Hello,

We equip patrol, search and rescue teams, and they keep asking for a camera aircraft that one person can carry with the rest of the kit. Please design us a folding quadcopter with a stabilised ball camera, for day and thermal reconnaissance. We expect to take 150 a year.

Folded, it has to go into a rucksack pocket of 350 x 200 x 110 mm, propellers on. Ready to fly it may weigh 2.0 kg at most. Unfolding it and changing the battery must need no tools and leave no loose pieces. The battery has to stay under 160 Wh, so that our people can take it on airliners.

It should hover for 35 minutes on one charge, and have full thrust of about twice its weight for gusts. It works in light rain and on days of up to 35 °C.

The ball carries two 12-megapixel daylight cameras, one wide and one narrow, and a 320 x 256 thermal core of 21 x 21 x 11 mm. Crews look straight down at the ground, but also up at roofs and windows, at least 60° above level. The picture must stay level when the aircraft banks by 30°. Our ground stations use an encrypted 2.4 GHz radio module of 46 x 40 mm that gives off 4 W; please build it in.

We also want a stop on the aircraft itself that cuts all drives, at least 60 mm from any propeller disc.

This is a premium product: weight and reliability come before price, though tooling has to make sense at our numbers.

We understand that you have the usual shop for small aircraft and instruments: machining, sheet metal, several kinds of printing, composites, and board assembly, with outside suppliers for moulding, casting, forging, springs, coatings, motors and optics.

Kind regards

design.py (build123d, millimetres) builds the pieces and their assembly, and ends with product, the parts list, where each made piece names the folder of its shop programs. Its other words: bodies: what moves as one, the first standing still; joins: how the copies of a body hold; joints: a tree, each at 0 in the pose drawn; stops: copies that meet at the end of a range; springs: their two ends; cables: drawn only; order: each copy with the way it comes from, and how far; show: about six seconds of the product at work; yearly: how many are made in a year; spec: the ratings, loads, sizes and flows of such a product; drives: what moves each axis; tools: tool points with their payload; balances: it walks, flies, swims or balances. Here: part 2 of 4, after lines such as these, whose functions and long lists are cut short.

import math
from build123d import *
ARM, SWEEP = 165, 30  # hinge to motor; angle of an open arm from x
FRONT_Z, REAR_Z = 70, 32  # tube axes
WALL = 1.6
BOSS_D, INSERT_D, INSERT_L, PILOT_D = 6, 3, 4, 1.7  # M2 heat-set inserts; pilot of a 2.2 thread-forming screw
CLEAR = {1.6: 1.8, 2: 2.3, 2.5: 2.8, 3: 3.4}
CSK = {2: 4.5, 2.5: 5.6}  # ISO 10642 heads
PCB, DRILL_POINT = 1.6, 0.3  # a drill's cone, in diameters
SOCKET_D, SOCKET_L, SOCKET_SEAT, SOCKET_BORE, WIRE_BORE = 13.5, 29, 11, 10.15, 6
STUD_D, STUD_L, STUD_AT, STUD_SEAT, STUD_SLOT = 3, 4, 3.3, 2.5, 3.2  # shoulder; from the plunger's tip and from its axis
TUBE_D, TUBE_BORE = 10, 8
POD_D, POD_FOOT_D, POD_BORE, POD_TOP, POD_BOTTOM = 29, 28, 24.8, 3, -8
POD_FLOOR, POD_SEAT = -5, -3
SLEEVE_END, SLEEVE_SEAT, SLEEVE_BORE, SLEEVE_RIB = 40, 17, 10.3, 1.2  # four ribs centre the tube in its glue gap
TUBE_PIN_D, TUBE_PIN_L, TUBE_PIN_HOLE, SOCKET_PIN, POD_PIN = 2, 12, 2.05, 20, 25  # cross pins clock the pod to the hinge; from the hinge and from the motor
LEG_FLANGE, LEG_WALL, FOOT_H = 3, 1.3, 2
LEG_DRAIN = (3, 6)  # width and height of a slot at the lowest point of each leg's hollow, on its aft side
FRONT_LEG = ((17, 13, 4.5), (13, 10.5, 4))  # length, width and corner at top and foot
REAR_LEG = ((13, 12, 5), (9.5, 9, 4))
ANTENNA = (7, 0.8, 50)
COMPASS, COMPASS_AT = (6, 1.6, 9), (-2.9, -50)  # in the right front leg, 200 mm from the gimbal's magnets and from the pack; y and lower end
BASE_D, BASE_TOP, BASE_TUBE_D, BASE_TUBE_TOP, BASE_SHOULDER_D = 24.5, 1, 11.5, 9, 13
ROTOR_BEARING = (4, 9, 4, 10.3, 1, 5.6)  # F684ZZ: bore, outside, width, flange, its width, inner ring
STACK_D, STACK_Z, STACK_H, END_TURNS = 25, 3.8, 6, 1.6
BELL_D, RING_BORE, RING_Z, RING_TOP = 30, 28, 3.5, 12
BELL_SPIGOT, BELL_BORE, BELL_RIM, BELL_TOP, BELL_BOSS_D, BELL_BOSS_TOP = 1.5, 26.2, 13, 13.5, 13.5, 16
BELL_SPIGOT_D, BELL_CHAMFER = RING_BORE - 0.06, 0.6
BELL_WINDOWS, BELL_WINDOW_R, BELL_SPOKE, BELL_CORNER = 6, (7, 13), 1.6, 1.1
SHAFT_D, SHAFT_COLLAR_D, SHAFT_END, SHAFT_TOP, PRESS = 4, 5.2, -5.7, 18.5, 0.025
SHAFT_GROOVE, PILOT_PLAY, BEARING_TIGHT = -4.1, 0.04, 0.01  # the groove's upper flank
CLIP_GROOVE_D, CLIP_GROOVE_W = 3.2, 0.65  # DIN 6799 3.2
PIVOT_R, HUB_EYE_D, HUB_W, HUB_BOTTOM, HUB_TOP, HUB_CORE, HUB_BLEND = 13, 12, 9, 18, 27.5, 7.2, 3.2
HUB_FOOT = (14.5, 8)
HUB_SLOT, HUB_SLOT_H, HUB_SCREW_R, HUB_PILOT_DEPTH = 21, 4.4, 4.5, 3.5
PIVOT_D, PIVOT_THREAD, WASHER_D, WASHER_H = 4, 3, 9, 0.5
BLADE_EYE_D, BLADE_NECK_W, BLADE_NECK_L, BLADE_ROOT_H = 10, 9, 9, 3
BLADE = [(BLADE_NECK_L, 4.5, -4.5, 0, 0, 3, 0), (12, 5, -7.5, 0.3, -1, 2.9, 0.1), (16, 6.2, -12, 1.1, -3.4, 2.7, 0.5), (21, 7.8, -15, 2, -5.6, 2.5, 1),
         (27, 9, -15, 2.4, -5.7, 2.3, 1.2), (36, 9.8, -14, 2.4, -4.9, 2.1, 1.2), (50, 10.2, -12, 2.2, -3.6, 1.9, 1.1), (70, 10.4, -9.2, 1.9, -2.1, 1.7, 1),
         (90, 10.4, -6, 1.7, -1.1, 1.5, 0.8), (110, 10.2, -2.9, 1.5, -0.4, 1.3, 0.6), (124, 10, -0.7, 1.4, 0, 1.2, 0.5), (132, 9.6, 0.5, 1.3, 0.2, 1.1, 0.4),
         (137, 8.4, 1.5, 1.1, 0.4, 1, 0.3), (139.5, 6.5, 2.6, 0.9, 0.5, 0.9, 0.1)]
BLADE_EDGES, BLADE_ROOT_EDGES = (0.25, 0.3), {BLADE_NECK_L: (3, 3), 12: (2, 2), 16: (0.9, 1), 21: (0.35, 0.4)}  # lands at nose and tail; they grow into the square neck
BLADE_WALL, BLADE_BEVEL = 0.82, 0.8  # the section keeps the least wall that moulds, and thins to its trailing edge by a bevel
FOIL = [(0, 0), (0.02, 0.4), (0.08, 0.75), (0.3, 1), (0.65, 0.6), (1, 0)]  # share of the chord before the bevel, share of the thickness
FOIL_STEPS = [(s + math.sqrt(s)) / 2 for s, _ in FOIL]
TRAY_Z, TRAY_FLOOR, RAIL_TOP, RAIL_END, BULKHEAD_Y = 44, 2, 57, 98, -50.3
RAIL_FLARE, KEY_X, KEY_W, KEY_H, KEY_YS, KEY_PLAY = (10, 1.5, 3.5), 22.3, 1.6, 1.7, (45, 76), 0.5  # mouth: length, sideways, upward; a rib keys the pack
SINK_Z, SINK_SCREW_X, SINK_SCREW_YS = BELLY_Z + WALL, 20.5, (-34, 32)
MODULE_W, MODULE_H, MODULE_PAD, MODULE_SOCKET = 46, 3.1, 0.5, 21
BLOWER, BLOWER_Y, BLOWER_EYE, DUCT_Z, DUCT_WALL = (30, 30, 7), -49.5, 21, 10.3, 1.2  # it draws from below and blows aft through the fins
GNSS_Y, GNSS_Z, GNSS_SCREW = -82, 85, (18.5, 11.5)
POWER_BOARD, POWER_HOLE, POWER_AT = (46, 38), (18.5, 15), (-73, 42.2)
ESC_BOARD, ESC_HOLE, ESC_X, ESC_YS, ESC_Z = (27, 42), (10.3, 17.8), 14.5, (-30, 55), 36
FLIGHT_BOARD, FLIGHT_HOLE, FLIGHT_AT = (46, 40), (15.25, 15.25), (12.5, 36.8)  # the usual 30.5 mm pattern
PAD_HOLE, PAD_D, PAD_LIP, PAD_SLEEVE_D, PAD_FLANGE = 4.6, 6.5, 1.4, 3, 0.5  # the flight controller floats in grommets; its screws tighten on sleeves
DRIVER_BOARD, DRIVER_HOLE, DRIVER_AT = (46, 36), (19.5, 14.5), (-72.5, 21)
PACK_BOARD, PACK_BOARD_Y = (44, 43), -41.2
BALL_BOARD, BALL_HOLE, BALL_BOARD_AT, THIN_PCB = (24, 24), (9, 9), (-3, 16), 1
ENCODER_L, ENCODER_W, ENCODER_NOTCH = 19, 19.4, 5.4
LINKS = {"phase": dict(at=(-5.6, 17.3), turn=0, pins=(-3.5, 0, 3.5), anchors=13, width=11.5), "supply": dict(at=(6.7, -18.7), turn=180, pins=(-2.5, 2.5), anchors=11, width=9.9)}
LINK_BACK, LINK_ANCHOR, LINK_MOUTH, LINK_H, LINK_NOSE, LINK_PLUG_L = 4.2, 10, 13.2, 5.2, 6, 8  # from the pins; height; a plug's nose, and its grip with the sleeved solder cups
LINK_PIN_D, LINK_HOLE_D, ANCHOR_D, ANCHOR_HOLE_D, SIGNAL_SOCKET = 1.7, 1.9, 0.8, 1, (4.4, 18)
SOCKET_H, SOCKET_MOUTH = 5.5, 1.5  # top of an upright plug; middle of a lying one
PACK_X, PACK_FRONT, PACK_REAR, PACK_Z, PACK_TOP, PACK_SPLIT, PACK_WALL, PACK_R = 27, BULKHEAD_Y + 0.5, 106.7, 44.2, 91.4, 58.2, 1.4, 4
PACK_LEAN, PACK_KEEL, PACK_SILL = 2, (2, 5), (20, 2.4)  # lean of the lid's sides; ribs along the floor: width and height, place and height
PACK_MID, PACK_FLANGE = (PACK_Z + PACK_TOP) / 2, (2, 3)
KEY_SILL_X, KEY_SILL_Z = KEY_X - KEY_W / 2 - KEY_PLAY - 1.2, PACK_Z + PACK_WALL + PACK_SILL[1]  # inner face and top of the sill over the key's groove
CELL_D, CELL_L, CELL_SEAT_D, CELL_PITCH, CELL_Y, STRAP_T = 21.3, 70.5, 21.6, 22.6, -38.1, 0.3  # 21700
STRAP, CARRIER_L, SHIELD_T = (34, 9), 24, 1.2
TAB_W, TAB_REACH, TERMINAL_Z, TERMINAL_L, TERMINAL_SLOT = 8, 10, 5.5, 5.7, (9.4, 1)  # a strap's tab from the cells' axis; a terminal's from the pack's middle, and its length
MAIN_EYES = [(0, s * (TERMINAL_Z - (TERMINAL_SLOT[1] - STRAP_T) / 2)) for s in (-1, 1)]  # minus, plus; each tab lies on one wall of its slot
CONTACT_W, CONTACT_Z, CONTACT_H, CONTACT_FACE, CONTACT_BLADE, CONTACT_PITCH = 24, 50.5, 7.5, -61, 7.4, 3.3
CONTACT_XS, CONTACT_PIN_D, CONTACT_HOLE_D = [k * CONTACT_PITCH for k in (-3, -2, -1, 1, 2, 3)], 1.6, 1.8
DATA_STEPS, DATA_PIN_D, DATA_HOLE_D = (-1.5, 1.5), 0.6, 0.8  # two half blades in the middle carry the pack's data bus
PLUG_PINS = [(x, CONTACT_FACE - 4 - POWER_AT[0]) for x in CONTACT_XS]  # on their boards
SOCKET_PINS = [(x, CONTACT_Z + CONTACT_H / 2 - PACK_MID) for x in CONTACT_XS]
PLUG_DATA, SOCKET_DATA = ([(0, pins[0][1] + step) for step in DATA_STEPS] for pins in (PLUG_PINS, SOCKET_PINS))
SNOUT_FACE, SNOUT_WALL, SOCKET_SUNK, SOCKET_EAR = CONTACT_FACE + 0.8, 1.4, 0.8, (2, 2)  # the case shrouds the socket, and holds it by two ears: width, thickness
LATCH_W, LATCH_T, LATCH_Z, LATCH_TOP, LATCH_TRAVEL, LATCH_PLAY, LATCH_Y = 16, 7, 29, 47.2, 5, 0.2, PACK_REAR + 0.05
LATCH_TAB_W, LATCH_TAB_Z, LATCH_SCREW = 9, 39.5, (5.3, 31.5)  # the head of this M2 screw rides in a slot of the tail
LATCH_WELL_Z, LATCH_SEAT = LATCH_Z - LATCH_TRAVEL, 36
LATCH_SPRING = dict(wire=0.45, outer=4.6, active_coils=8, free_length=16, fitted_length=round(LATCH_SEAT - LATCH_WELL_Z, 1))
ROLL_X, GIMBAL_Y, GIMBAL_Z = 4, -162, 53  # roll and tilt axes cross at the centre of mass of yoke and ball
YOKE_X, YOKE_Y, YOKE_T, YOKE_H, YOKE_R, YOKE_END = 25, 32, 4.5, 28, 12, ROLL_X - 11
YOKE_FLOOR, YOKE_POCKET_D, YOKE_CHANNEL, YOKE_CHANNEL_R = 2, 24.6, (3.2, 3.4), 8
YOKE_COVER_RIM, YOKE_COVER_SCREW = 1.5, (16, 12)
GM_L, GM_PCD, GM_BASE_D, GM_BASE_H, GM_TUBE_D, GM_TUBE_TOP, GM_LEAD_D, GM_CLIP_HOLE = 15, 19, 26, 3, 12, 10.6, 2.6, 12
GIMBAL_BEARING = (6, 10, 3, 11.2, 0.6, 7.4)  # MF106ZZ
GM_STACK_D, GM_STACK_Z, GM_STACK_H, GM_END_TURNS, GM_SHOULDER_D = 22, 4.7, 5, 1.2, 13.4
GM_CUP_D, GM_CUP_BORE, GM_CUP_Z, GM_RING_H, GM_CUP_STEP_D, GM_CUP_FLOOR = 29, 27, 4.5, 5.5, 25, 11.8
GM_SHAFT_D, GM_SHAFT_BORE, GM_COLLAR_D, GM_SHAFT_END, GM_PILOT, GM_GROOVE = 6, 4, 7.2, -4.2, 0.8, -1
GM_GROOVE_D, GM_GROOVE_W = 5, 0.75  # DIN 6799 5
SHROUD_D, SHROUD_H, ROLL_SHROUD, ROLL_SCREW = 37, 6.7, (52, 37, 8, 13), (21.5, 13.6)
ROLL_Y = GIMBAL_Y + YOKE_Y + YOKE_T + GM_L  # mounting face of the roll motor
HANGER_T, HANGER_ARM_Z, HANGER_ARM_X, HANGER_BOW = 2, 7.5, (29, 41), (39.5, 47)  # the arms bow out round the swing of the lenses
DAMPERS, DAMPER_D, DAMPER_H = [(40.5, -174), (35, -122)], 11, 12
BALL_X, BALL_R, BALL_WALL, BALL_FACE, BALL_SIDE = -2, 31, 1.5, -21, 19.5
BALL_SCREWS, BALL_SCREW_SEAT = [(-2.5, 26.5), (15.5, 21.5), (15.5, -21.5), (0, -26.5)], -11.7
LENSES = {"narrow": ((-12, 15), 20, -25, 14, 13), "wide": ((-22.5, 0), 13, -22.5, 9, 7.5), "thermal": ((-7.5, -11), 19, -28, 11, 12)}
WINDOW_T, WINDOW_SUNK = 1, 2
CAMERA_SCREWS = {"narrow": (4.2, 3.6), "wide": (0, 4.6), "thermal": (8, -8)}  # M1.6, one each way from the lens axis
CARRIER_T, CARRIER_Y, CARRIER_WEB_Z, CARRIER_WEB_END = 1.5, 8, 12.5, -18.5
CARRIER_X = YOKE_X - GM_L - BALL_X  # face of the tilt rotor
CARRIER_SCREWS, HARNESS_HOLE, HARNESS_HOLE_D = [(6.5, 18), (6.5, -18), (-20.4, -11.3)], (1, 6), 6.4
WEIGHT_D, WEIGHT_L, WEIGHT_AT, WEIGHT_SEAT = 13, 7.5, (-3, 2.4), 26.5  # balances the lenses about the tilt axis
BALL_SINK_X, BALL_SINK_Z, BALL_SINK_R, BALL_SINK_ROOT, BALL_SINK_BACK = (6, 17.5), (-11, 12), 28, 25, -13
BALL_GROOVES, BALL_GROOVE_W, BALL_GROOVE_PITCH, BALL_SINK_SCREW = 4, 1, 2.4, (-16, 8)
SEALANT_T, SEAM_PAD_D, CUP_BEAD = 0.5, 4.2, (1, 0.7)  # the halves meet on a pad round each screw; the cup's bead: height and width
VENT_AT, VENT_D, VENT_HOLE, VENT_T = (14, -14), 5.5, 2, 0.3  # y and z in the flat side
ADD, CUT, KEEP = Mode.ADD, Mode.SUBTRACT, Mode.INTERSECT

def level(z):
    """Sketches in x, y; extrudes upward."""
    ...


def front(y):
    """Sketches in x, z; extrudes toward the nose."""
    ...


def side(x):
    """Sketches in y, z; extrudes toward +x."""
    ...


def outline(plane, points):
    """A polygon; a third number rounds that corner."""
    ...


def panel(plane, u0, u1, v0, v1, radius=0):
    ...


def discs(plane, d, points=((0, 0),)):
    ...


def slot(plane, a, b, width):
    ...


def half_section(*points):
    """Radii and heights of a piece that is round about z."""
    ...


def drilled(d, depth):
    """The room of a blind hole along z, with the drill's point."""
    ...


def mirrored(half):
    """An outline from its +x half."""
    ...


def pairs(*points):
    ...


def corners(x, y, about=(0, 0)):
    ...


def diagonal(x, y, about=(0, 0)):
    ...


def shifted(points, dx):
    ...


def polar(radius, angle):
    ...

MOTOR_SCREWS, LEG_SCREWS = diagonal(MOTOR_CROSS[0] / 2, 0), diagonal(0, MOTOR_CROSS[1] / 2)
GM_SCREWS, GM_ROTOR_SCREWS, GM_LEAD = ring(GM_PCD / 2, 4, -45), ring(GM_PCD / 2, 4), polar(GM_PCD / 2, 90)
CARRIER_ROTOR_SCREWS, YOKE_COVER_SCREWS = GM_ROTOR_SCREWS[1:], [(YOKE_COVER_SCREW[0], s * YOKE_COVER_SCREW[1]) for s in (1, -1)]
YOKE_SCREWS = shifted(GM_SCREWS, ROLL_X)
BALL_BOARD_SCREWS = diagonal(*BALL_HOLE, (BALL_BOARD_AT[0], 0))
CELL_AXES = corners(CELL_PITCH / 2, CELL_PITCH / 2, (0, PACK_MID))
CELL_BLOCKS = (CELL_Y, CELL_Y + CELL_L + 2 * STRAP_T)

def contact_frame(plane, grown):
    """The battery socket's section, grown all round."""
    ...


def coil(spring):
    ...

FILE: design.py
def leg(height, sections, aerial):
    top, foot, sole, aft = POD_FLOOR - LEG_FLANGE, FOOT_H - height, 6 if aerial else 2, -1 if aerial else 1
    sump, drain = foot + 2, LEG_DRAIN[0] / 2

    def section(z, k, inset=0):
        length, width, radius = sections[k]
        return panel(level(z), inset - length / 2, length / 2 - inset, inset - width / 2, width / 2 - inset, radius - inset)

    with BuildPart() as part:
        extrude(discs(level(top), POD_BORE - 0.4), LEG_FLANGE)
        loft([section(top, 0), section(foot, 1)])
        loft([section(POD_FLOOR, 0, LEG_WALL + 0.2), section(foot + sole, 1, LEG_WALL)], mode=CUT)
        extrude(discs(level(top), CLEAR[3], LEG_SCREWS), LEG_FLANGE, mode=CUT)
        extrude(slot(level(POD_FLOOR), *MOTOR_SCREWS, 6.2), -LEG_FLANGE, mode=CUT)
        extrude(panel(side(0), -drain, drain, sump, sump + LEG_DRAIN[1], 1), aft * sections[0][0], mode=CUT)
        if aerial:  # grooves of the leads, drained pocket of the compass and slot of the antenna
            for s in (1, -1):
                extrude(slot(level(POD_FLOOR), (-12.5, s * 2.6), (-2, s * 4.2), 2.8), -1.5, mode=CUT)
            (y, z), x, thick = COMPASS_AT, COMPASS[0] / 2 + 0.2, COMPASS[1] / 2 + 0.15
            extrude(panel(level(z - 1.5), -x - 1, x + 1, y - thick - 1, y + thick + 1), COMPASS[2])
            extrude(panel(level(z), -x, x, y - thick, y + thick), COMPASS[2], mode=CUT)
            extrude(panel(level(z), -drain, drain, y - thick, y + thick), -1.5, mode=CUT)
            extrude(panel(level(sump), -ANTENNA[0] / 2 - 0.2, ANTENNA[0] / 2 + 0.2, -ANTENNA[1] / 2 - 0.15, ANTENNA[1] / 2 + 0.15), sole, mode=CUT)
    return part.part


def make_front_leg():
    return leg(FRONT_Z, FRONT_LEG, aerial=True)


def make_rear_leg():
    return leg(REAR_Z, REAR_LEG, aerial=False)


# ---- Rotor motor and propeller
def make_motor_base():
    bore, tube, shoulder = (ROTOR_BEARING[1] - BEARING_TIGHT) / 2, BASE_TUBE_D / 2, BASE_SHOULDER_D / 2
    with BuildPart() as part:
        revolve(half_section((bore, POD_SEAT), (BASE_D / 2, POD_SEAT), (BASE_D / 2, BASE_TOP), (shoulder, BASE_TOP), (shoulder, STACK_Z), (tube, STACK_Z),
                             (tube, BASE_TUBE_TOP - 0.3), (tube - 0.3, BASE_TUBE_TOP), (bore + 0.2, BASE_TUBE_TOP), (bore, BASE_TUBE_TOP - 0.2)), Axis.Z)
        extrude(discs(level(POD_SEAT), 3, MOTOR_SCREWS + LEG_SCREWS), BASE_TOP - POD_SEAT, mode=CUT)
    return part.part


def bell_window():
    inner, outer = BELL_WINDOW_R
    with BuildSketch() as sketch:
        Circle(outer)
        Circle(inner, mode=CUT)
        apex = BELL_SPOKE / 2 / math.sin(math.pi / BELL_WINDOWS)
        add(outline(Pos(apex, 0), [(0, 0), polar(20, -180 / BELL_WINDOWS), polar(20, 180 / BELL_WINDOWS)]), mode=KEEP)
        fillet(sketch.vertices().filter_by(lambda v: abs(v.Y) > 1), BELL_CORNER)
    return sketch.sketch


def make_motor_bell():
    spigot, low = BELL_SPIGOT_D / 2, RING_TOP - BELL_SPIGOT
    with BuildPart() as part:
        revolve(half_section((SHAFT_D / 2, RING_TOP), (BELL_BORE / 2, RING_TOP), (BELL_BORE / 2, low), (spigot - 0.3, low), (spigot, low + 0.3), (spigot, RING_TOP), (BELL_D / 2, RING_TOP),
                             (BELL_D / 2, BELL_RIM), (BELL_D / 2 - BELL_CHAMFER, BELL_TOP), (BELL_BOSS_D / 2, BELL_TOP), (BELL_BOSS_D / 2, BELL_BOSS_TOP), (SHAFT_D / 2, BELL_BOSS_TOP)), Axis.Z)
        with BuildSketch(level(RING_TOP)), PolarLocations(0, BELL_WINDOWS):
            add(bell_window())
        extrude(amount=BELL_TOP - RING_TOP, mode=CUT)
        extrude(discs(level(RING_TOP), 2.5, diagonal(HUB_SCREW_R, 0)), BELL_BOSS_TOP - RING_TOP, mode=CUT)
    return part.part


SHAFT_COLLAR = BASE_TUBE_TOP + ROTOR_BEARING[4]


def make_motor_shaft():
    r, groove, collar, seat, pilot = SHAFT_D / 2, CLIP_GROOVE_D / 2, SHAFT_COLLAR_D / 2, (SHAFT_D + PRESS) / 2, (SHAFT_D - PILOT_PLAY) / 2
    with BuildPart() as part:
        revolve(half_section((0, SHAFT_END), (r - 0.3, SHAFT_END), (r, SHAFT_END + 0.3), (r, SHAFT_GROOVE - CLIP_GROOVE_W), (groove, SHAFT_GROOVE - CLIP_GROOVE_W), (groove, SHAFT_GROOVE),
                             (r, SHAFT_GROOVE), (r, SHAFT_COLLAR), (collar, SHAFT_COLLAR), (collar, RING_TOP), (seat, RING_TOP), (seat, BELL_BOSS_TOP - 0.3), (pilot, BELL_BOSS_TOP),
                             (pilot, SHAFT_TOP), (0, SHAFT_TOP)), Axis.Z)
    return part.part


def hub_outline():
    with BuildSketch() as sketch:
        add(discs(Plane.XY, HUB_EYE_D, diagonal(PIVOT_R, 0)))
        Rectangle(2 * PIVOT_R, HUB_W)
        fillet(sketch.vertices().filter_by(lambda v: abs(v.Y) > 1), HUB_BLEND)
    return sketch.sketch


def hub_foot():
    length, width = HUB_FOOT
    return slot(Plane.XY, ((width - length) / 2, 0), ((length - width) / 2, 0), width)


def make_propeller_hub():
    with BuildPart() as part:
        extrude(level(HUB_BOTTOM) * hub_outline(), HUB_TOP - HUB_BOTTOM)
        extrude(level(BELL_BOSS_TOP) * hub_foot(), HUB_BOTTOM - BELL_BOSS_TOP)
        for s in (1, -1):
            extrude(panel(side(s * HUB_CORE), -HUB_W, HUB_W, HUB_SLOT, HUB_SLOT + HUB_SLOT_H), s * 15, mode=CUT)
        extrude(discs(level(HUB_SLOT), PIVOT_D, diagonal(PIVOT_R, 0)), HUB_TOP, mode=CUT)
        extrude(discs(level(HUB_BOTTOM), PIVOT_THREAD, diagonal(PIVOT_R, 0)), HUB_TOP, mode=CUT)
        extrude(discs(level(BELL_BOSS_TOP), SHAFT_D), HUB_PILOT_DEPTH, mode=CUT)
        with Locations(*[(x, y, HUB_TOP) for x, y in diagonal(HUB_SCREW_R, 0)]):
            CounterSinkHole(CLEAR[2.5] / 2, CSK[2.5] / 2, HUB_TOP - BELL_BOSS_TOP, 90)
    return part.part


def foil(row, hand, face):
    """Points of a blade's section from the leading edge back: face 1 on top, -1 below, 0 on the camber line."""
    x, lead, trail, lead_z, trail_z, thick, camber = row
    nose, tail = BLADE_ROOT_EDGES.get(x, BLADE_EDGES)
    body, least = 1 - BLADE_BEVEL / (lead - trail), [nose if s < 0.3 else max(tail, BLADE_WALL) for s, _ in FOIL]
    stations = [(body * s, land + share * (thick - land)) for (s, share), land in zip(FOIL, least)] + [(1, tail)]
    return [(x, hand * (lead + s * (trail - lead)), lead_z + s * (trail_z - lead_z) + 4 * camber * s * (1 - s) + face * height / 2) for s, height in stations]


def blade_section(row, hand):
    (*top, top_end), (*bottom, bottom_end) = foil(row, hand, 1), foil(row, hand, -1)
    tail = [top[-1], top_end, bottom_end, bottom[-1]]
    return Face(Wire([Edge.make_spline([Vector(p) for p in top], parameters=FOIL_STEPS), *[Edge.make_line(a, b) for a, b in zip(tail, tail[1:])],
                      Edge.make_spline([Vector(p) for p in reversed(bottom)], parameters=[1 - s for s in reversed(FOIL_STEPS)]), Edge.make_line(bottom[0], top[0])]))


def blade(hand):
    with BuildPart() as part:
        with BuildSketch():
            Circle(BLADE_EYE_D / 2)
            Rectangle(BLADE_NECK_L, BLADE_NECK_W, align=(Align.MIN, Align.CENTER))
            Circle(PIVOT_D / 2 + 0.08, mode=CUT)
        extrude(amount=BLADE_ROOT_H / 2, both=True)
        loft([blade_section(row, hand) for row in BLADE])
    return part.part


def make_blade_ccw():
    return blade(1)


def make_blade_cw():
    return blade(-1)


# ---- Battery
def pack_plan(z, inset=0):
    half = PACK_X - inset - PACK_LEAN * max(0, z - PACK_SPLIT) / (PACK_TOP - PACK_SPLIT)
    return panel(level(z), -half, half, PACK_FRONT + inset, PACK_REAR - inset, PACK_R - inset)


def cradles(z0, z1, half):
    """Ribs across the case, shaped to the cells."""
    with BuildPart() as part:
        for y in (block + share * CELL_L for block in CELL_BLOCKS for share in (0.15, 0.85)):
            extrude(panel(front(y), -half, half, z0, z1) - discs(front(y), CELL_SEAT_D, CELL_AXES), 0.8, both=True)
    return part.part


def board_guides(z0, z1, half):
    with BuildPart() as part:
        for s in (1, -1):
            x0, x1 = sorted((s * (PACK_BOARD[0] / 2 - 1), s * half))
            extrude(panel(level(z0), x0, x1, PACK_BOARD_Y - PCB - 1.4, PACK_BOARD_Y + 1.45), z1 - z0)
        extrude(panel(level(z0), -PACK_BOARD[0] / 2 - 0.2, PACK_BOARD[0] / 2 + 0.2, PACK_BOARD_Y - PCB - 0.15, PACK_BOARD_Y + 0.15), z1 - z0, mode=CUT)
    return part.part


def snout(z0, z1):
    """The socket's shroud between two heights, with a lead-in for the bulkhead's window."""
    with BuildPart() as part:
        loft([contact_frame(front(SNOUT_FACE), SNOUT_WALL - 0.4), contact_frame(front(SNOUT_FACE + 2), SNOUT_WALL)])
        extrude(contact_frame(front(PACK_FRONT + 0.5), SNOUT_WALL), PACK_FRONT - SNOUT_FACE - 1.5)
        extrude(panel(level(z0), -PACK_X, PACK_X, SNOUT_FACE, 0), z1 - z0, mode=KEEP)
    return part.part


EAR_Y = PACK_FRONT + PACK_WALL + 0.15  # front face of the socket's ears


def make_battery_tub():
    floor, half, key = PACK_Z + PACK_WALL, CONTACT_W / 2 + 0.2, KEY_W / 2 + KEY_PLAY
    with BuildPart() as part:
        extrude(pack_plan(PACK_Z), PACK_SPLIT - PACK_Z)
        extrude(outline(level(PACK_Z), mirrored([(PACK_X - 1, PACK_FRONT + 4), (PACK_X + PACK_FLANGE[0], PACK_FRONT + 10), (PACK_X + PACK_FLANGE[0], RAIL_END)])), PACK_FLANGE[1])
        extrude(pack_plan(floor, PACK_WALL), PACK_SPLIT - floor - 1.5, mode=CUT)
        extrude(pack_plan(PACK_SPLIT, PACK_WALL + 0.25), 2)
        extrude(pack_plan(PACK_SPLIT - 1.5, PACK_WALL + 1.15), 3.5, mode=CUT)
        extrude(panel(front(PACK_REAR - PACK_WALL), -20, 20, floor, PACK_SPLIT + 2), 2, mode=CUT)
        add(cradles(floor - 0.5, floor + 5, PACK_X - 1))
        for x, height in ((0, PACK_KEEL[1]), *pairs(PACK_SILL)):
            extrude(panel(level(floor), x - PACK_KEEL[0] / 2, x + PACK_KEEL[0] / 2, CELL_Y, PACK_REAR - PACK_WALL), height)
        extrude(panel(level(floor), -PACK_KEEL[0], PACK_KEEL[0], CELL_BLOCKS[1] - 2.5, CELL_BLOCKS[1] + 2), PACK_KEEL[1], mode=CUT)  # room for the straps' tabs
        add(board_guides(floor, PACK_SPLIT, PACK_X - 1))
        # Groove of the tray's key, on one side only, in a wider sill that runs unbroken under board and shield
        extrude(panel(level(floor), KEY_SILL_X, PACK_X, PACK_FRONT, PACK_REAR - PACK_R) & pack_plan(floor, 1), KEY_SILL_Z - floor)
        extrude(panel(front(KEY_YS[1] + 5), KEY_X - key, KEY_X + key, PACK_Z, TRAY_Z + KEY_H + KEY_PLAY), KEY_YS[1] + 5 - PACK_FRONT, mode=CUT)
        # Shroud of the socket, and the ribs that back its ears
        add(snout(PACK_Z, PACK_SPLIT))
        extrude(panel(level(floor), -half - 4, half + 4, PACK_FRONT + 1, EAR_Y + SOCKET_EAR[1] + 1.5), PACK_SPLIT - floor)
        extrude(panel(level(CONTACT_Z - 0.2), -half - SOCKET_EAR[0], half + SOCKET_EAR[0], EAR_Y - 0.15, EAR_Y + SOCKET_EAR[1] + 0.15), 12, mode=CUT)
        extrude(panel(level(CONTACT_Z - 0.2), -half, half, SNOUT_FACE, PACK_BOARD_Y - PCB), 12, mode=CUT)
    return part.part


def make_battery_lid():
    roof = PACK_TOP - PACK_WALL
    with BuildPart() as room:
        loft([pack_plan(PACK_SPLIT, PACK_WALL), pack_plan(roof, PACK_WALL)])
        fillet(room.edges().group_by(Axis.Z)[-1], PACK_R - PACK_WALL - 0.5)
    with BuildPart() as part:
        loft([pack_plan(PACK_SPLIT), pack_plan(PACK_TOP)])
        fillet(part.edges().group_by(Axis.Z)[-1], PACK_R - 0.5)
        add(room.part, mode=CUT)
        add(cradles(roof - 5, roof + 0.3, PACK_X - PACK_LEAN - 1.3))
        add(board_guides(roof - 12, roof - 0.5, PACK_X - PACK_LEAN - 0.7))
        add(snout(PACK_SPLIT, PACK_TOP))  # roof of the socket's shroud
        extrude(slot(level(PACK_TOP), (-11, -8), (11, -8), 4), -0.4, mode=CUT)  # thumb groove
    return part.part


def pack_board_outline():
    """Battery board and cell shield; one corner is notched for the key's sill."""
    x, y, sill_x, sill_y = PACK_BOARD[0] / 2, PACK_BOARD[1] / 2, KEY_SILL_X - 0.6, KEY_SILL_Z + 0.4 - PACK_MID
    return outline(Plane.XY, [(-x, -y, 1.5), (sill_x, -y, 0.5), (sill_x, sill_y, 1), (x, sill_y, 0.5), (x, y, 1.5), (-x, y, 1.5)])


def make_cell_shield():  # between the cells' ends and the board's pins; the board's guides stop it, and it backs the board
    height = PACK_BOARD[1]
    with BuildPart() as part:
        extrude(pack_board_outline(), SHIELD_T)
        for x in (-14, 14):
            extrude(panel(Plane.XY, x - 1, x + 1, 2 - height / 2, height / 2 - 2), CELL_Y - STRAP_T - PACK_BOARD_Y)
        extrude(panel(Plane.XY, -TAB_W / 2 - 2, TAB_W / 2 + 2, -TERMINAL_Z - 1.2, TERMINAL_Z + 1.2, 1), SHIELD_T, mode=CUT)
    return part.part


def make_cell_carrier():
    with BuildPart() as part:
        extrude(panel(Plane.XZ, -23.5, 23.5, -6.5, 6.5, 1) - discs(Plane.XZ, CELL_SEAT_D, corners(CELL_PITCH / 2, CELL_PITCH / 2)) - discs(Plane.XZ, 7), CARRIER_L / 2, both=True)
    return part.part


def strap_outline(reach=TAB_REACH):
    """A strap across two cells, with its tab."""
    x, y, tab = STRAP[0] / 2, STRAP[1] / 2, TAB_W / 2
    return outline(Plane.XY, mirrored([(x, -y, 2), (x, y, 2), (tab, y), (tab, reach)]))


def bridge_outline():
    x, y, eye = STRAP[0] / 2, (CELL_PITCH + STRAP[1]) / 2, (CELL_PITCH - STRAP[1]) / 2
    return panel(Plane.XY, -x, x, -y, y, 2) - panel(Plane.XY, -eye, eye, -eye, eye, 2)


def make_cell_strap():  # laser-welded to its own block; two lie back to back, and the free edges of their tabs are then laser-welded from outside
    with BuildPart() as part:
        extrude(strap_outline(), STRAP_T)
    return part.part


TERMINAL_BEND = CELL_PITCH / 2 - TERMINAL_Z - 1.5 * STRAP_T  # where the bend begins


def make_cell_terminal():  # its tab reaches through the battery board, and is soldered from the front
    t, y = STRAP_T, TERMINAL_BEND
    with BuildPart() as part:
        extrude(strap_outline(y), t)
        bend = (discs(side(0), 4 * t, [(y, 2 * t)]) - discs(side(0), 2 * t, [(y, 2 * t)])) & panel(side(0), y, y + 2 * t, 0, 2 * t)
        extrude(bend, TAB_W / 2, both=True)
        extrude(panel(level(2 * t), -TAB_W / 2, TAB_W / 2, y + t, y + 2 * t), TERMINAL_L - 2 * t)
    return part.part


def make_cell_bridge():
    with BuildPart() as part:
        extrude(bridge_outline(), STRAP_T)
    return part.part


def latch_outline():
    """Bolt with its ramp and thumb tab, from its front face and the floor."""
    return outline(Plane.YZ, [(0, LATCH_Z), (LATCH_T, LATCH_Z), (LATCH_T, LATCH_TAB_Z, 2.1), (16, LATCH_TAB_Z, 1), (16, LATCH_TAB_Z + 3, 1),
                              (LATCH_T + 2, LATCH_TAB_Z + 3, 6), (1, LATCH_TOP), (0, LATCH_TOP)])


LATCH_BORE = LATCH_SPRING["outer"] + 0.4


def make_battery_latch():
    with BuildPart() as part:
        extrude(latch_outline(), LATCH_W / 2, both=True)
        for s in (1, -1):
            extrude(panel(side(s * LATCH_TAB_W / 2), LATCH_T, 20, LATCH_Z, LATCH_TOP), s * LATCH_W, mode=CUT)
        extrude(discs(front(LATCH_T), 2, [LATCH_SCREW]), LATCH_T, mode=CUT)
        add(Pos(0, LATCH_T / 2, LATCH_Z) * drilled(LATCH_BORE, LATCH_SEAT - LATCH_Z), mode=CUT)
    return part.part


def make_latch_spring():
    return coil(LATCH_SPRING)

# ---- Gimbal
def hanger_plate():
    """The upright part of the hanger, at the height of the roll axis."""
    width, height, radius, _ = ROLL_SHROUD
    bend, (inner, outer) = HANGER_ARM_Z - HANGER_T, HANGER_ARM_X
    wing = [(outer, -2, 3), (outer, bend), (inner, bend), (inner, bend - 2.5, 1), (width / 2, bend - 2.5, 1), (width / 2, height / 2, radius)]
    return outline(Plane.XY, mirrored([(width / 2, -height / 2, radius), (width / 2, -5, 3), *wing]))


def hanger_arm(s):
    """An arm of the hanger in plan, from the roll motor's face."""
    inner, outer = HANGER_ARM_X
    (near, far), (x, y) = HANGER_BOW, (DAMPERS[0][0], DAMPERS[0][1] - ROLL_Y)
    points = [(inner, -HANGER_T), (inner, -16, 4), (near, -32, 8), (near, y + 7, 3), (x - 3.5, y + 2, 3), (x - 3.5, y - 4.5, 3), (x + 4.5, y - 4.5, 3), (far, y + 7, 6), (far, -30, 6), (outer, -12, 6), (outer, -HANGER_T)]
    return outline(Plane.XY, [(s * p[0], *p[1:]) for p in points])


HANGER_DAMPERS = [(x, y - ROLL_Y) for x, y in pairs(*DAMPERS)]
HANGER_HOLES = [(GM_CLIP_HOLE, [(ROLL_X, 0)]), (CLEAR[2], YOKE_SCREWS + pairs(ROLL_SCREW)), (GM_LEAD_D, shifted([GM_LEAD], ROLL_X))]


def make_gimbal_hanger():
    t = HANGER_T
    with BuildPart() as part:
        extrude(front(t) * hanger_plate(), t)
        for s in (1, -1):
            centre, start = (-t, HANGER_ARM_Z - t), side(s * HANGER_ARM_X[0])
            bend = (discs(start, 4 * t, [centre]) - discs(start, 2 * t, [centre])) & panel(start, -t, t, centre[1], centre[1] + 2 * t)
            extrude(bend, s * (HANGER_ARM_X[1] - HANGER_ARM_X[0]), dir=(1, 0, 0))
            extrude(level(HANGER_ARM_Z) * hanger_arm(s), t)
        for d, points in HANGER_HOLES:
            extrude(discs(front(t), d, points), t, mode=CUT)
        extrude(discs(level(HANGER_ARM_Z), CLEAR[2], HANGER_DAMPERS), t, mode=CUT)
    return part.part


def make_gimbal_base():
    bore, tube = (GIMBAL_BEARING[1] - BEARING_TIGHT) / 2, GM_TUBE_D / 2
    with BuildPart() as part:
        revolve(half_section((bore, 0), (GM_BASE_D / 2, 0), (GM_BASE_D / 2, GM_BASE_H), (GM_SHOULDER_D / 2, GM_BASE_H), (GM_SHOULDER_D / 2, GM_STACK_Z), (tube, GM_STACK_Z),
                             (tube, GM_TUBE_TOP - 0.2), (tube - 0.2, GM_TUBE_TOP), (bore + 0.2, GM_TUBE_TOP), (bore, GM_TUBE_TOP - 0.2)), Axis.Z)
        extrude(discs(Plane.XY, 2, GM_SCREWS), GM_BASE_H, mode=CUT)
        extrude(discs(Plane.XY, GM_LEAD_D, [GM_LEAD]), GM_BASE_H, mode=CUT)
    return part.part


def make_gimbal_cup():
    bore, step, seat = GM_CUP_BORE / 2, GM_CUP_STEP_D / 2, GM_CUP_Z + GM_RING_H
    with BuildPart() as part:
        revolve(half_section((bore + 0.3, GM_CUP_Z), (GM_CUP_D / 2, GM_CUP_Z), (GM_CUP_D / 2, GM_L), (GM_SHAFT_D / 2, GM_L), (GM_SHAFT_D / 2, GM_CUP_FLOOR),
                             (step, GM_CUP_FLOOR), (step, seat), (bore, seat), (bore, GM_CUP_Z + 0.3)), Axis.Z)
        extrude(discs(level(GM_CUP_FLOOR), 2, GM_ROTOR_SCREWS), GM_L, mode=CUT)
    return part.part


GM_COLLAR = GM_TUBE_TOP + GIMBAL_BEARING[4]


def make_gimbal_shaft():
    r, bore, groove, collar, seat = GM_SHAFT_D / 2, GM_SHAFT_BORE / 2, GM_GROOVE_D / 2, GM_COLLAR_D / 2, (GM_SHAFT_D + PRESS) / 2
    with BuildPart() as part:
        revolve(half_section((bore, GM_SHAFT_END), (r - 0.3, GM_SHAFT_END), (r, GM_SHAFT_END + 0.3), (r, GM_GROOVE - GM_GROOVE_W), (groove, GM_GROOVE - GM_GROOVE_W), (groove, GM_GROOVE),
                             (r, GM_GROOVE), (r, GM_COLLAR), (collar, GM_COLLAR), (collar, GM_CUP_FLOOR), (seat, GM_CUP_FLOOR), (seat, GM_L - 0.3), (r - PILOT_PLAY / 2, GM_L),
                             (r - PILOT_PLAY / 2, GM_L + GM_PILOT), (bore, GM_L + GM_PILOT)), Axis.Z)
    return part.part


def yoke_plan(inset=0):
    """The yoke from above; inset moves its outer face in."""
    x, y = YOKE_X + YOKE_T - inset, YOKE_Y + YOKE_T - inset
    return outline(Plane.XY, [(YOKE_X, -YOKE_H / 2), (x, -YOKE_H / 2), (x, y, YOKE_R + YOKE_T - inset), (YOKE_END, y), (YOKE_END, YOKE_Y), (YOKE_X, YOKE_Y, YOKE_R)])


def encoder_room(plane, grown=0):
    with BuildSketch() as sketch:
        add(discs(Plane.XY, YOKE_POCKET_D + 2 * grown))
        add(panel(Plane.XY, 0, ENCODER_L + 0.4 + grown, -ENCODER_W / 2 - 0.3 - grown, ENCODER_W / 2 + 0.3 + grown, 1.6))
    return plane * sketch.sketch


def yoke_end(plane, length):
    return discs(plane, YOKE_H) + panel(plane, 0, length, -YOKE_H / 2, YOKE_H / 2)


def make_yoke():
    outer, (width, depth), bend = YOKE_X + YOKE_T, YOKE_CHANNEL, YOKE_Y - YOKE_R
    with BuildPart() as part:
        extrude(yoke_plan(), YOKE_H / 2, both=True)
        extrude(yoke_end(side(YOKE_END), 40), 45, dir=(1, 0, 0), mode=KEEP)
        # Harness channel, encoder pocket and screws
        channel = (panel(Plane.XY, YOKE_END, outer + 1, bend, 40) - yoke_plan(depth) - panel(Plane.XY, YOKE_END, YOKE_X - YOKE_R, 0, YOKE_Y) - discs(Plane.XY, 2 * YOKE_R, [(YOKE_X - YOKE_R, bend)]))
        extrude(channel + discs(Plane.XY, 2 * YOKE_CHANNEL_R, [(outer - depth + YOKE_CHANNEL_R, bend)]), width / 2, both=True, mode=CUT)
        extrude(encoder_room(side(YOKE_X + YOKE_FLOOR)), YOKE_T, mode=CUT)
        for d, points in ((GM_CLIP_HOLE, [(0, 0)]), (CLEAR[2], GM_SCREWS), (GM_LEAD_D, [(0, -GM_PCD / 2)]), (1.6, YOKE_COVER_SCREWS)):
            extrude(discs(side(YOKE_X), d, points), YOKE_T, mode=CUT)
        extrude(discs(front(YOKE_Y), GM_SHAFT_D, [(ROLL_X, 0)]), -YOKE_T, mode=CUT)
        with Locations(front(YOKE_Y)), Locations(*YOKE_SCREWS):
            CounterSinkHole(CLEAR[2] / 2, CSK[2] / 2, YOKE_T, 90)
    return part.part


def make_yoke_cover():
    rim = YOKE_COVER_RIM
    with BuildPart() as part:
        extrude(yoke_end(Plane.XY, YOKE_Y - YOKE_R), rim)
        loft([slot(level(rim), (0, 0), (6, 0), 19) + panel(level(rim), 6, 20, -9.5, 9.5), slot(level(3.8), (0, 0), (6, 0), 14) + panel(level(3.8), 6, 20, -7, 7)])
        extrude(encoder_room(Plane.XY, -0.2) & panel(Plane.XY, -15, 12, -15, 15), 0.6, mode=CUT)
        extrude(slot(Plane.XY, (0, 0), (13.5, 0), 11), 2.8, mode=CUT)
        extrude(discs(Plane.XY, CLEAR[1.6], YOKE_COVER_SCREWS), rim, mode=CUT)
    return part.part


def make_tilt_shroud():
    seat, room = GM_BASE_D / 2 + 0.15, GM_CUP_D / 2 + 0.6
    with BuildPart() as part:
        revolve(half_section((seat, 0), (SHROUD_D / 2, 0, 1), (SHROUD_D / 2, SHROUD_H), (room, SHROUD_H), (room, GM_BASE_H), (seat, GM_BASE_H)), Axis.Z)
        extrude(panel(level(0.5), -3, 3, room + 1, 23.5, 1), SHROUD_H - 0.5)  # end stop
    return part.part


def make_roll_shroud():
    width, height, radius, depth = ROLL_SHROUD
    with BuildPart() as part:
        extrude(panel(Plane.XY, -width / 2, width / 2, -height / 2, height / 2, radius), depth)
        fillet(part.edges().group_by(Axis.Z)[-1], 1.5)
        extrude(panel(Plane.XY, WALL - width / 2, width / 2 - WALL, WALL - height / 2, height / 2 - WALL, radius - WALL), depth - WALL, mode=CUT)
        extrude(discs(Plane.XY, GM_CUP_D + 1.2, [(ROLL_X, 0)]), depth, mode=CUT)
        extrude(discs(Plane.XY, BOSS_D, pairs(ROLL_SCREW)), depth - 1)
        extrude(discs(Plane.XY, INSERT_D, pairs(ROLL_SCREW)), INSERT_L + 2, mode=CUT)
        for s in (1, -1):  # end stops of the yoke
            extrude(outline(side(ROLL_X), [(s * 17.5, 4), (s * 23, 10), (s * 23, GM_L + 3), (s * 20, GM_L + 3), (s * 20, depth - 1), (s * 17.5, depth - 1)]), 3, both=True)
    return part.part


ROLL_COVER_H = 6


def make_roll_cover():
    with BuildPart() as part:
        extrude(panel(Plane.XY, -25.5, 25.5, -15, 17.5, 4), ROLL_COVER_H)
        extrude(panel(Plane.XY, -24.3, 24.3, -13.8, 16.3, 2.8), ROLL_COVER_H - 1, mode=CUT)
        extrude(discs(Plane.XY, BOSS_D + 0.4, pairs(ROLL_SCREW)), ROLL_COVER_H)
        extrude(discs(level(2), 4.4, pairs(ROLL_SCREW)), ROLL_COVER_H, mode=CUT)
        extrude(discs(Plane.XY, CLEAR[2], pairs(ROLL_SCREW)), 2, mode=CUT)
        extrude(discs(Plane.XY, 18, [(-ROLL_X, 0)]), ROLL_COVER_H, mode=CUT)  # the harness passes here
    return part.part


# ---- Ball
def globe(inset, way):
    """Half of the ball, toward the nose (way -1) or the tail, with its flat side."""
    with BuildPart() as part:
        with BuildSketch():
            Circle(BALL_R - inset)
            add(panel(Plane.XY, -40, 0, *sorted((0, 40 if way > 0 else BALL_FACE + inset))), mode=KEEP)
        revolve(axis=Axis.Y)
        split(bisect_by=side(BALL_SIDE - inset), keep=Keep.BOTTOM)
    return part.part


def ball_bosses(way, y, length, points, d):
    with BuildPart() as part:
        extrude(discs(front(y), d, points), -way * length)
        add(globe(BALL_WALL / 2, way), mode=KEEP)
    return part.part


def tilt_stop(way):
    return discs(side(BALL_SIDE - 1), 3.2, [(way * 20, 6.5)])


def cup_bead():
    """It lies in a rebate on the inside, so that none is squeezed out toward the shroud."""
    return discs(side(BALL_SIDE - BALL_WALL), GM_CUP_D + 2 * CUP_BEAD[0])


def sink_window(grown):
    return panel(front(BALL_FACE + BALL_WALL), BALL_SINK_X[0] - grown, BALL_SINK_X[1] + grown, BALL_SINK_Z[0] - grown, BALL_SINK_Z[1] + grown)


def make_ball_seal():
    outer, inner = (discs(Plane.XZ, 2 * (BALL_R - inset)) & panel(Plane.XZ, -40, BALL_SIDE - inset, -40, 40) for inset in (0, BALL_WALL))
    with BuildPart() as part:
        extrude(outer - (inner - discs(Plane.XZ, BOSS_D + 0.5, BALL_SCREWS)) - discs(Plane.XZ, SEAM_PAD_D, BALL_SCREWS), SEALANT_T)
        extrude(cup_bead(), CUP_BEAD[1])
        extrude(discs(side(CARRIER_X), GM_CUP_D), 10, mode=CUT)
    return part.part


def make_sink_seal():
    with BuildPart() as part:
        extrude(sink_window(SEALANT_T) - sink_window(0), BALL_WALL)
    return part.part


def make_ball_front():
    with BuildPart() as part:
        add(globe(0, -1))
        for at, barrel, face, _, _ in LENSES.values():
            extrude(discs(front(-5), barrel, [at]), -5 - face)
            fillet(part.edges().filter_by(GeomType.CIRCLE).filter_by(lambda e: abs(e.center().Y - face) < 0.01), 0.8)
        add(globe(BALL_WALL, -1), mode=CUT)
        add(ball_bosses(-1, 0, 20, BALL_SCREWS, BOSS_D + 0.5))
        for (x, z), barrel, face, window, lens in LENSES.values():
            seat = face + WINDOW_SUNK + WINDOW_T
            extrude(discs(front(-8), lens + 1, [(x, z)]), -8 - seat - 1, mode=CUT)
            extrude(discs(front(-8), window - 2, [(x, z)]), 30, mode=CUT)
            extrude(discs(front(seat), window + 0.3, [(x, z)]), 5, mode=CUT)
            loft([discs(front(face + WINDOW_SUNK - 0.5), window + 0.3, [(x, z)]), discs(front(face), min(window + 3.5, barrel - 2.6), [(x, z)])], mode=CUT)
        extrude(discs(Plane.XZ, CLEAR[2], BALL_SCREWS), -BALL_SCREW_SEAT, mode=CUT)
        extrude(discs(front(BALL_SCREW_SEAT), 4.4, BALL_SCREWS), 20, mode=CUT)
        extrude(sink_window(SEALANT_T), 10, both=True, mode=CUT)
        extrude(discs(front(BALL_FACE + 0.6), 3, [(2.5, 3.5), (3.2, -1)]), 1, mode=CUT)  # dimples in the face
        extrude(discs(side(CARRIER_X), GM_CUP_D + 0.6), 10, mode=CUT)
        extrude(cup_bead(), CUP_BEAD[1], mode=CUT)
        extrude(discs(Plane.XZ, 2 * BALL_R + 2) - discs(Plane.XZ, SEAM_PAD_D, BALL_SCREWS), SEALANT_T, mode=CUT)
        extrude(tilt_stop(-1), 4)
    return part.part


def make_ball_rear():
    plate, board = CARRIER_Y + CARRIER_T, BALL_BOARD_AT[1] + THIN_PCB
    with BuildPart() as part:
        add(globe(0, 1))
        add(globe(BALL_WALL, 1), mode=CUT)
        # Lip that centres the front half, bosses of carrier and board, socket of the weight
        inner = BALL_R - BALL_WALL
        lip = panel(Plane.XZ, -40, 11, -40, 40) - discs(Plane.XZ, 2 * inner - 2.2)
        extrude(lip & discs(Plane.XZ, 2 * inner + 1), -1.5, dir=(0, -1, 0))
        extrude((lip & discs(Plane.XZ, 2 * inner - 0.4)) - discs(Plane.XZ, BOSS_D + 1.2, BALL_SCREWS), 1.5, dir=(0, -1, 0))
        add(ball_bosses(1, 0, 7, BALL_SCREWS, BOSS_D + 0.5))
        add(ball_bosses(1, plate, 20, CARRIER_SCREWS, BOSS_D))
        add(ball_bosses(1, board, 15, BALL_BOARD_SCREWS, BOSS_D - 1))
        add(ball_bosses(1, WEIGHT_SEAT - 4, 10, [WEIGHT_AT], WEIGHT_D + 2.7))
        extrude(discs(front(WEIGHT_SEAT), WEIGHT_D + 0.3, [WEIGHT_AT]), 4, mode=CUT)
        extrude(discs(Plane.XZ, INSERT_D, BALL_SCREWS), -INSERT_L - 1, mode=CUT)
        extrude(discs(front(plate), INSERT_D, CARRIER_SCREWS), -INSERT_L - 1, mode=CUT)
        extrude(discs(front(board), PILOT_D, BALL_BOARD_SCREWS), -6.2, mode=CUT)
        extrude(discs(side(CARRIER_X), GM_CUP_D + 0.6), 10, mode=CUT)
        extrude(cup_bead(), CUP_BEAD[1], mode=CUT)
        extrude(discs(side(BALL_SIDE), VENT_HOLE, [VENT_AT]), -BALL_WALL, mode=CUT)
        extrude(tilt_stop(1), 4)
    return part.part


def make_tilt_weight():
    r = WEIGHT_D / 2
    with BuildPart() as part:
        revolve(half_section((0, 0), (r - 0.5, 0), (r, 0.5), (r, WEIGHT_L), (0, WEIGHT_L)), Axis.Z)
    return part.part


CARRIER_BEND = (CARRIER_X - 2 * CARRIER_T, CARRIER_Y - CARRIER_T)  # centre of the bend in x, y
CAMERA_SCREW_POINTS = [p for name, lens in LENSES.items() for p in diagonal(*CAMERA_SCREWS[name], lens[0])]
BALL_SINK_SCREWS = [(BALL_SINK_SCREW[0], s * BALL_SINK_SCREW[1]) for s in (1, -1)]
CARRIER_PLATE_HOLES = [(CLEAR[1.6], CAMERA_SCREW_POINTS), (CLEAR[2], CARRIER_SCREWS), (HARNESS_HOLE_D, [HARNESS_HOLE])]
CARRIER_WEB_HOLES = [(GM_SHAFT_D + 0.2, [(0, 0)]), (CLEAR[2], CARRIER_ROTOR_SCREWS + BALL_SINK_SCREWS)]


def carrier_plate():
    x, z = CARRIER_BEND[0], CARRIER_WEB_Z
    upper = [(x, z), (x - 1.5, z, 0.7), (x - 1.5, z + 1.6, 0.7), (10.5, z + 1.6, 0.8), (10.5, 22, 2), (-15, 22, 3), (-23.3, 14, 3), (-26, 7.3, 3)]
    return outline(Plane.XY, [*upper, *[(p[0], -p[1], *p[2:]) for p in reversed(upper)]])


def carrier_web():
    y, z = CARRIER_BEND[1], CARRIER_WEB_Z
    return outline(Plane.XY, [(y, z), (CARRIER_WEB_END - 0.5, z, 2), (CARRIER_WEB_END - 0.5, -z, 2), (y, -z)])


def make_camera_carrier():
    t, (x, y) = CARRIER_T, CARRIER_BEND
    with BuildPart() as part:
        extrude(front(CARRIER_Y + t) * carrier_plate(), t)
        bend = (discs(Plane.XY, 4 * t, [(x, y)]) - discs(Plane.XY, 2 * t, [(x, y)])) & panel(Plane.XY, x, x + 2 * t, y, y + 2 * t)
        extrude(bend, CARRIER_WEB_Z, both=True)
        extrude(side(CARRIER_X - t) * carrier_web(), t)
        for d, points in CARRIER_PLATE_HOLES:
            extrude(discs(front(CARRIER_Y + t), d, points), t, mode=CUT)
        for d, points in CARRIER_WEB_HOLES:
            extrude(discs(side(CARRIER_X - t), d, points), t, mode=CUT)
    return part.part


def ball_sink_outline(back):
    return discs(Plane.XY, 2 * BALL_SINK_R) & panel(Plane.XY, -40, back, *BALL_SINK_Z)


BALL_GROOVE_XS = [sum(BALL_SINK_X) / 2 + (k - (BALL_GROOVES - 1) / 2) * BALL_GROOVE_PITCH for k in range(BALL_GROOVES)]
BALL_SINK_STEP = CARRIER_WEB_END - 0.8


def make_ball_heat_sink():
    x0, x1 = BALL_SINK_X
    with BuildPart() as part:
        extrude(side(x0) * ball_sink_outline(BALL_SINK_STEP), x1 - x0)
        extrude(side(x0) * ball_sink_outline(BALL_SINK_BACK), CARRIER_X - CARRIER_T - x0)
        for x in BALL_GROOVE_XS:
            extrude(discs(side(x), 80) - discs(side(x), 2 * BALL_SINK_ROOT), BALL_GROOVE_W / 2, both=True, mode=CUT)
        extrude(discs(side(x0), 2, BALL_SINK_SCREWS), CARRIER_X - CARRIER_T - x0, mode=CUT)
    return part.part


# ---- Circuit boards, bare
def board_outline(size, holes=(), hole_d=2.4):
    shape = panel(Plane.XY, -size[0] / 2, size[0] / 2, -size[1] / 2, size[1] / 2, 1.5)
    return shape - discs(Plane.XY, hole_d, holes) if holes else shape


def encoder_outline():
    return panel(Plane.XY, 3.7, ENCODER_L, -ENCODER_W / 2, ENCODER_W / 2, 1.6) - discs(Plane.XY, 2 * ENCODER_NOTCH) - discs(Plane.XY, 2.2, GM_SCREWS[:2])


def board(shape, thickness=PCB):
    with BuildPart() as part:
        extrude(shape, thickness)
    return part.part


def make_power_board():
    return board(board_outline(POWER_BOARD, corners(*POWER_HOLE)) - discs(Plane.XY, CONTACT_HOLE_D, PLUG_PINS) - discs(Plane.XY, DATA_HOLE_D, PLUG_DATA))


def link_pins(kind):
    return [(x, 0) for x in LINKS[kind]["pins"]]


def link_anchors(kind):
    return pairs((LINKS[kind]["anchors"] / 2, -LINK_ANCHOR))


def link_place(kind):
    return Location((*LINKS[kind]["at"], 0), (0, 0, LINKS[kind]["turn"]))


def link_holes(points):
    """The pins' or the anchors' places of both sockets on the board."""
    return {kind: [tuple((link_place(kind) * Pos(*p)).position)[:2] for p in points(kind)] for kind in LINKS}


LINK_EYES, ANCHOR_EYES = link_holes(link_pins), link_holes(link_anchors)


def make_motor_controller():
    holes = [discs(Plane.XY, d, eyes[kind]) for d, eyes in ((LINK_HOLE_D, LINK_EYES), (ANCHOR_HOLE_D, ANCHOR_EYES)) for kind in LINKS]
    return board(board_outline(ESC_BOARD, diagonal(*ESC_HOLE)) - holes)


def make_flight_controller():
    return board(board_outline(FLIGHT_BOARD, corners(*FLIGHT_HOLE), PAD_HOLE))


def make_gimbal_driver():
    return board(board_outline(DRIVER_BOARD, corners(*DRIVER_HOLE)))


def make_battery_board():
    reach = (TERMINAL_SLOT[0] - TERMINAL_SLOT[1]) / 2
    slots = [slot(Plane.XY, (-reach, y), (reach, y), TERMINAL_SLOT[1]) for _, y in MAIN_EYES]
    return board(pack_board_outline() - discs(Plane.XY, CONTACT_HOLE_D, SOCKET_PINS) - discs(Plane.XY, DATA_HOLE_D, SOCKET_DATA) - slots)


def make_inertial_board():
    return board(board_outline(BALL_BOARD, diagonal(*BALL_HOLE)), THIN_PCB)


def make_encoder_board():
    return board(encoder_outline(), THIN_PCB)


# ---- Bought pieces
def round_piece(*points):
    with BuildPart() as part:
        revolve(half_section(*points), Axis.Z)
    return part.part


def sleeve(bore, outside, z0, z1):
    return round_piece((bore / 2, z0), (outside / 2, z0), (outside / 2, z1), (bore / 2, z1))


def screw(head, shank, key):
    """head and shank: radii and heights, from the top of the head to the tip."""
    top = head[0][1]
    with BuildPart() as part:
        revolve(half_section((0, top), *head, *shank, (0, shank[-1][1])), Axis.Z)
        with BuildSketch(level(top)):
            RegularPolygon(key / 2, 6, major_radius=False)
        extrude(amount=-0.6 * key, mode=CUT)
    return part.part


def shank(d, length, start=0):
    return [(d / 2, -start), (d / 2, 0.12 * d - length), (0.38 * d, -length)]


def make_cap_screw(d, length):  # ISO 4762
    r = {1.6: 1.5, 2: 1.9}[d]
    return screw([(r - 0.15, d), (r, 0.9 * d), (r, 0)], shank(d, length), 1.5)


def make_button_screw(length):  # ISO 7380 M3
    return screw([(1.3, 1.65), (2.6, 0.66), (2.85, 0.25), (2.85, 0)], shank(3, length), 2)


def make_sunk_screw(d, length):  # ISO 10642
    return screw([(CSK[d] / 2, 0)], shank(d, length, (CSK[d] - d) / 2), 0.6 * d)


def make_board_screw(length):  # pan head, 2.2, thread-forming
    return screw([(1.4, 1.8), (2.1, 1), (2.1, 0)], [(1.1, 0), (1.1, 1.76 - length), (0.2, -length)], 1.5)


SHOULDER_L = HUB_TOP - HUB_SLOT


def make_blade_screw():
    r = PIVOT_D / 2 - 0.02
    return screw([(2.8, 1.4), (3.2, 1), (3.2, 0)], [(r, 0), (r, -SHOULDER_L), *shank(PIVOT_THREAD, SHOULDER_L + 3, SHOULDER_L)], 2)


def make_detent_stud():
    return screw([(2.2, 2.5), (2.5, 2.2), (2.5, 0)], [(STUD_D / 2, 0), (STUD_D / 2, -STUD_L), *shank(2, STUD_L + 4, STUD_L)], 2)


def make_set_screw(d, length):  # ISO 4026
    return screw([(d / 2, 0)], shank(d, length)[1:], 0.45 * d)


def make_nut(d=2, flats=4, height=1.6):  # ISO 4032 M2
    with BuildPart() as part:
        with BuildSketch():
            RegularPolygon(flats / 2, 6, major_radius=False)
            Circle(d / 2, mode=CUT)
        extrude(amount=height)
    return part.part


def make_insert():
    return sleeve(2, INSERT_D, -INSERT_L, 0)


def make_dowel(d, length):  # ISO 8734
    return round_piece((0, 0), (0.4 * d, 0), (d / 2, d / 10), (d / 2, length - d / 10), (0.4 * d, length), (0, length))


def make_e_clip(groove, outside, thickness):  # DIN 6799
    with BuildPart() as part:
        extrude(discs(Plane.XY, outside) - discs(Plane.XY, groove) - panel(Plane.XY, 0, outside, -0.42 * groove, 0.42 * groove), thickness)
    return part.part


def make_foot(d):
    return round_piece((0, 0), (d / 2, 0), (0.42 * d, -FOOT_H), (0, -FOOT_H))


def make_arm_tube():  # its supplier cuts it to length and drills both holes in one holding
    with BuildPart() as part:
        add(sleeve(TUBE_BORE, TUBE_D, 0, ARM - SOCKET_SEAT - SLEEVE_SEAT))
        extrude(discs(Plane.YZ, TUBE_PIN_HOLE, [(0, along - SOCKET_SEAT) for along in (SOCKET_PIN, ARM - POD_PIN)]), TUBE_D, both=True, mode=CUT)
    return part.part


def make_inner_ring(bearing):  # the flange's outer face is z = 0
    bore, _, width, _, _, inner = bearing
    return sleeve(bore, inner, 0, width)


def make_outer_ring(bearing):
    _, outside, width, flange, lip, inner = bearing
    shield, race = inner / 2 + 0.05, outside / 2 - 0.55
    return round_piece((shield, 0.3), (race, 0.3), (race, 0), (flange / 2, 0), (flange / 2, lip), (outside / 2, lip), (outside / 2, width), (race, width), (race, width - 0.3), (shield, width - 0.3))


def make_stator_stack(bore, d, z, height):
    """Twelve teeth with their shoes."""
    with BuildPart() as part:
        with BuildSketch(level(z)):
            Circle(d / 2)
            Circle(d / 2 - 0.8, mode=CUT)
            with PolarLocations(d / 2, 12, 15):
                Rectangle(3, 1.2, mode=CUT)
            with PolarLocations(d / 4, 12):
                Rectangle(d / 2 - 0.8, 1.6)
            Circle(bore / 2 + 1.3)
            Circle(bore / 2 + 0.02, mode=CUT)
        extrude(amount=height)
    return part.part


def make_windings(bore, d, z, height, end_turns):
    """Twelve coils, linked under the stack."""
    inner, outer = bore / 2 + 1.4, d / 2 - 1.05
    with BuildPart() as one:
        loft([panel(side(r), -w, w, z - end_turns, z + height + end_turns, 1.2) for r, w in ((inner, 0.25 * inner), (outer, 0.22 * outer))])
        extrude(panel(side(0), -0.8, 0.8, z, z + height), d, mode=CUT)
    with BuildPart() as part:
        with PolarLocations(0, 12):
            add(one.part)
        extrude(discs(level(z - end_turns + 0.3), 2 * inner + 2.4) - discs(level(z - end_turns + 0.3), 2 * inner + 0.8), 0.6)
    return part.part


def make_magnet_ring(bore, back_iron, outside, z0, z1, magnet_top):
    """Fourteen magnets in a steel ring."""
    with BuildPart() as part:
        extrude(discs(level(z0), outside) - discs(level(z0), back_iron), z1 - z0)
        with BuildSketch(level(z0)):
            Circle(back_iron / 2)
            Circle(bore / 2, mode=CUT)
            with PolarLocations(bore / 2, 14):
                Rectangle(5, 1, mode=CUT)
        extrude(amount=magnet_top - z0)
    return part.part


def block(x, y, z0, z1, radius=0):
    with BuildPart() as part:
        extrude(panel(level(z0), -x / 2, x / 2, -y / 2, y / 2, radius), z1 - z0)
    return part.part


def make_module(length):
    """A shielded module on four feet, with its heat spreader below."""
    holes = corners(SINK_SCREW_X, length / 2 - 3)
    with BuildPart() as part:
        add(block(MODULE_W, length, MODULE_H - 1.2, MODULE_H, 2))
        add(block(32, length - 8, MODULE_PAD, MODULE_H + 3.4, 1))
        add(block(2 * MODULE_SOCKET, length - 13, MODULE_H, MODULE_H + 2 * SOCKET_MOUTH))  # sockets along both sides
        extrude(discs(Plane.XY, 4.4, holes), MODULE_H - 1)
        extrude(discs(Plane.XY, CLEAR[2], holes), MODULE_H, mode=CUT)
    return part.part


def make_satellite_receiver():
    with BuildPart() as part:
        add(block(43, 29, -PCB, 0, 2))
        add(block(25, 25, 0, 4, 2))
        add(block(16, 12, -PCB - 2.4, -PCB))
        extrude(panel(level(-PCB), -4.5, 4.5, GNSS_SCREW[1] - 2, GNSS_SCREW[1] + 2), -SOCKET_H)  # socket
        extrude(discs(Plane.XY, 2.4, corners(*GNSS_SCREW)), -PCB, mode=CUT)
    return part.part


def make_range_sensor():
    with BuildPart() as part:
        add(block(14, 12, 0, 5, 0.5))
        extrude(discs(Plane.XY, 7.6), -1.2)
    return part.part


def make_blower():
    """Its eye looks down, its mouth toward +y."""
    width, length, height = BLOWER
    with BuildPart() as part:
        add(block(width, length, 0, height, 2))
        extrude(discs(Plane.XY, BLOWER_EYE) - discs(Plane.XY, 11), height - 1, mode=CUT)
        extrude(panel(front(length / 2), -10, 10, 1, height - 1), length / 2 - 6.5, mode=CUT)
    return part.part


def make_link_socket(kind):
    """A lying keyed socket under a board: its bent pins rise at y = 0, its mouth looks toward -y, and an anchor leg stands on each flank."""
    half, ear = LINKS[kind]["width"] / 2, (LINKS[kind]["anchors"] + ANCHOR_D) / 2 + 0.1
    with BuildPart() as part:
        extrude(panel(Plane.XY, -half, half, -LINK_MOUTH, -LINK_BACK), -LINK_H)
        extrude(panel(Plane.XY, -ear, ear, -LINK_ANCHOR - 1, 1 - LINK_ANCHOR), -LINK_H)
        extrude(link_key(kind, -LINK_MOUTH, 0.7), -LINK_NOSE - 0.5, mode=CUT)
        extrude(discs(front(-LINK_BACK), LINK_PIN_D - 0.1, [(x, -LINK_H / 2) for x in LINKS[kind]["pins"]]), -LINK_BACK)
        extrude(discs(level(PCB + 1), LINK_PIN_D, link_pins(kind)), -PCB - 1 - (LINK_H + LINK_PIN_D) / 2)
        extrude(discs(Plane.XY, ANCHOR_D, link_anchors(kind)), PCB + 0.6)
    return part.part
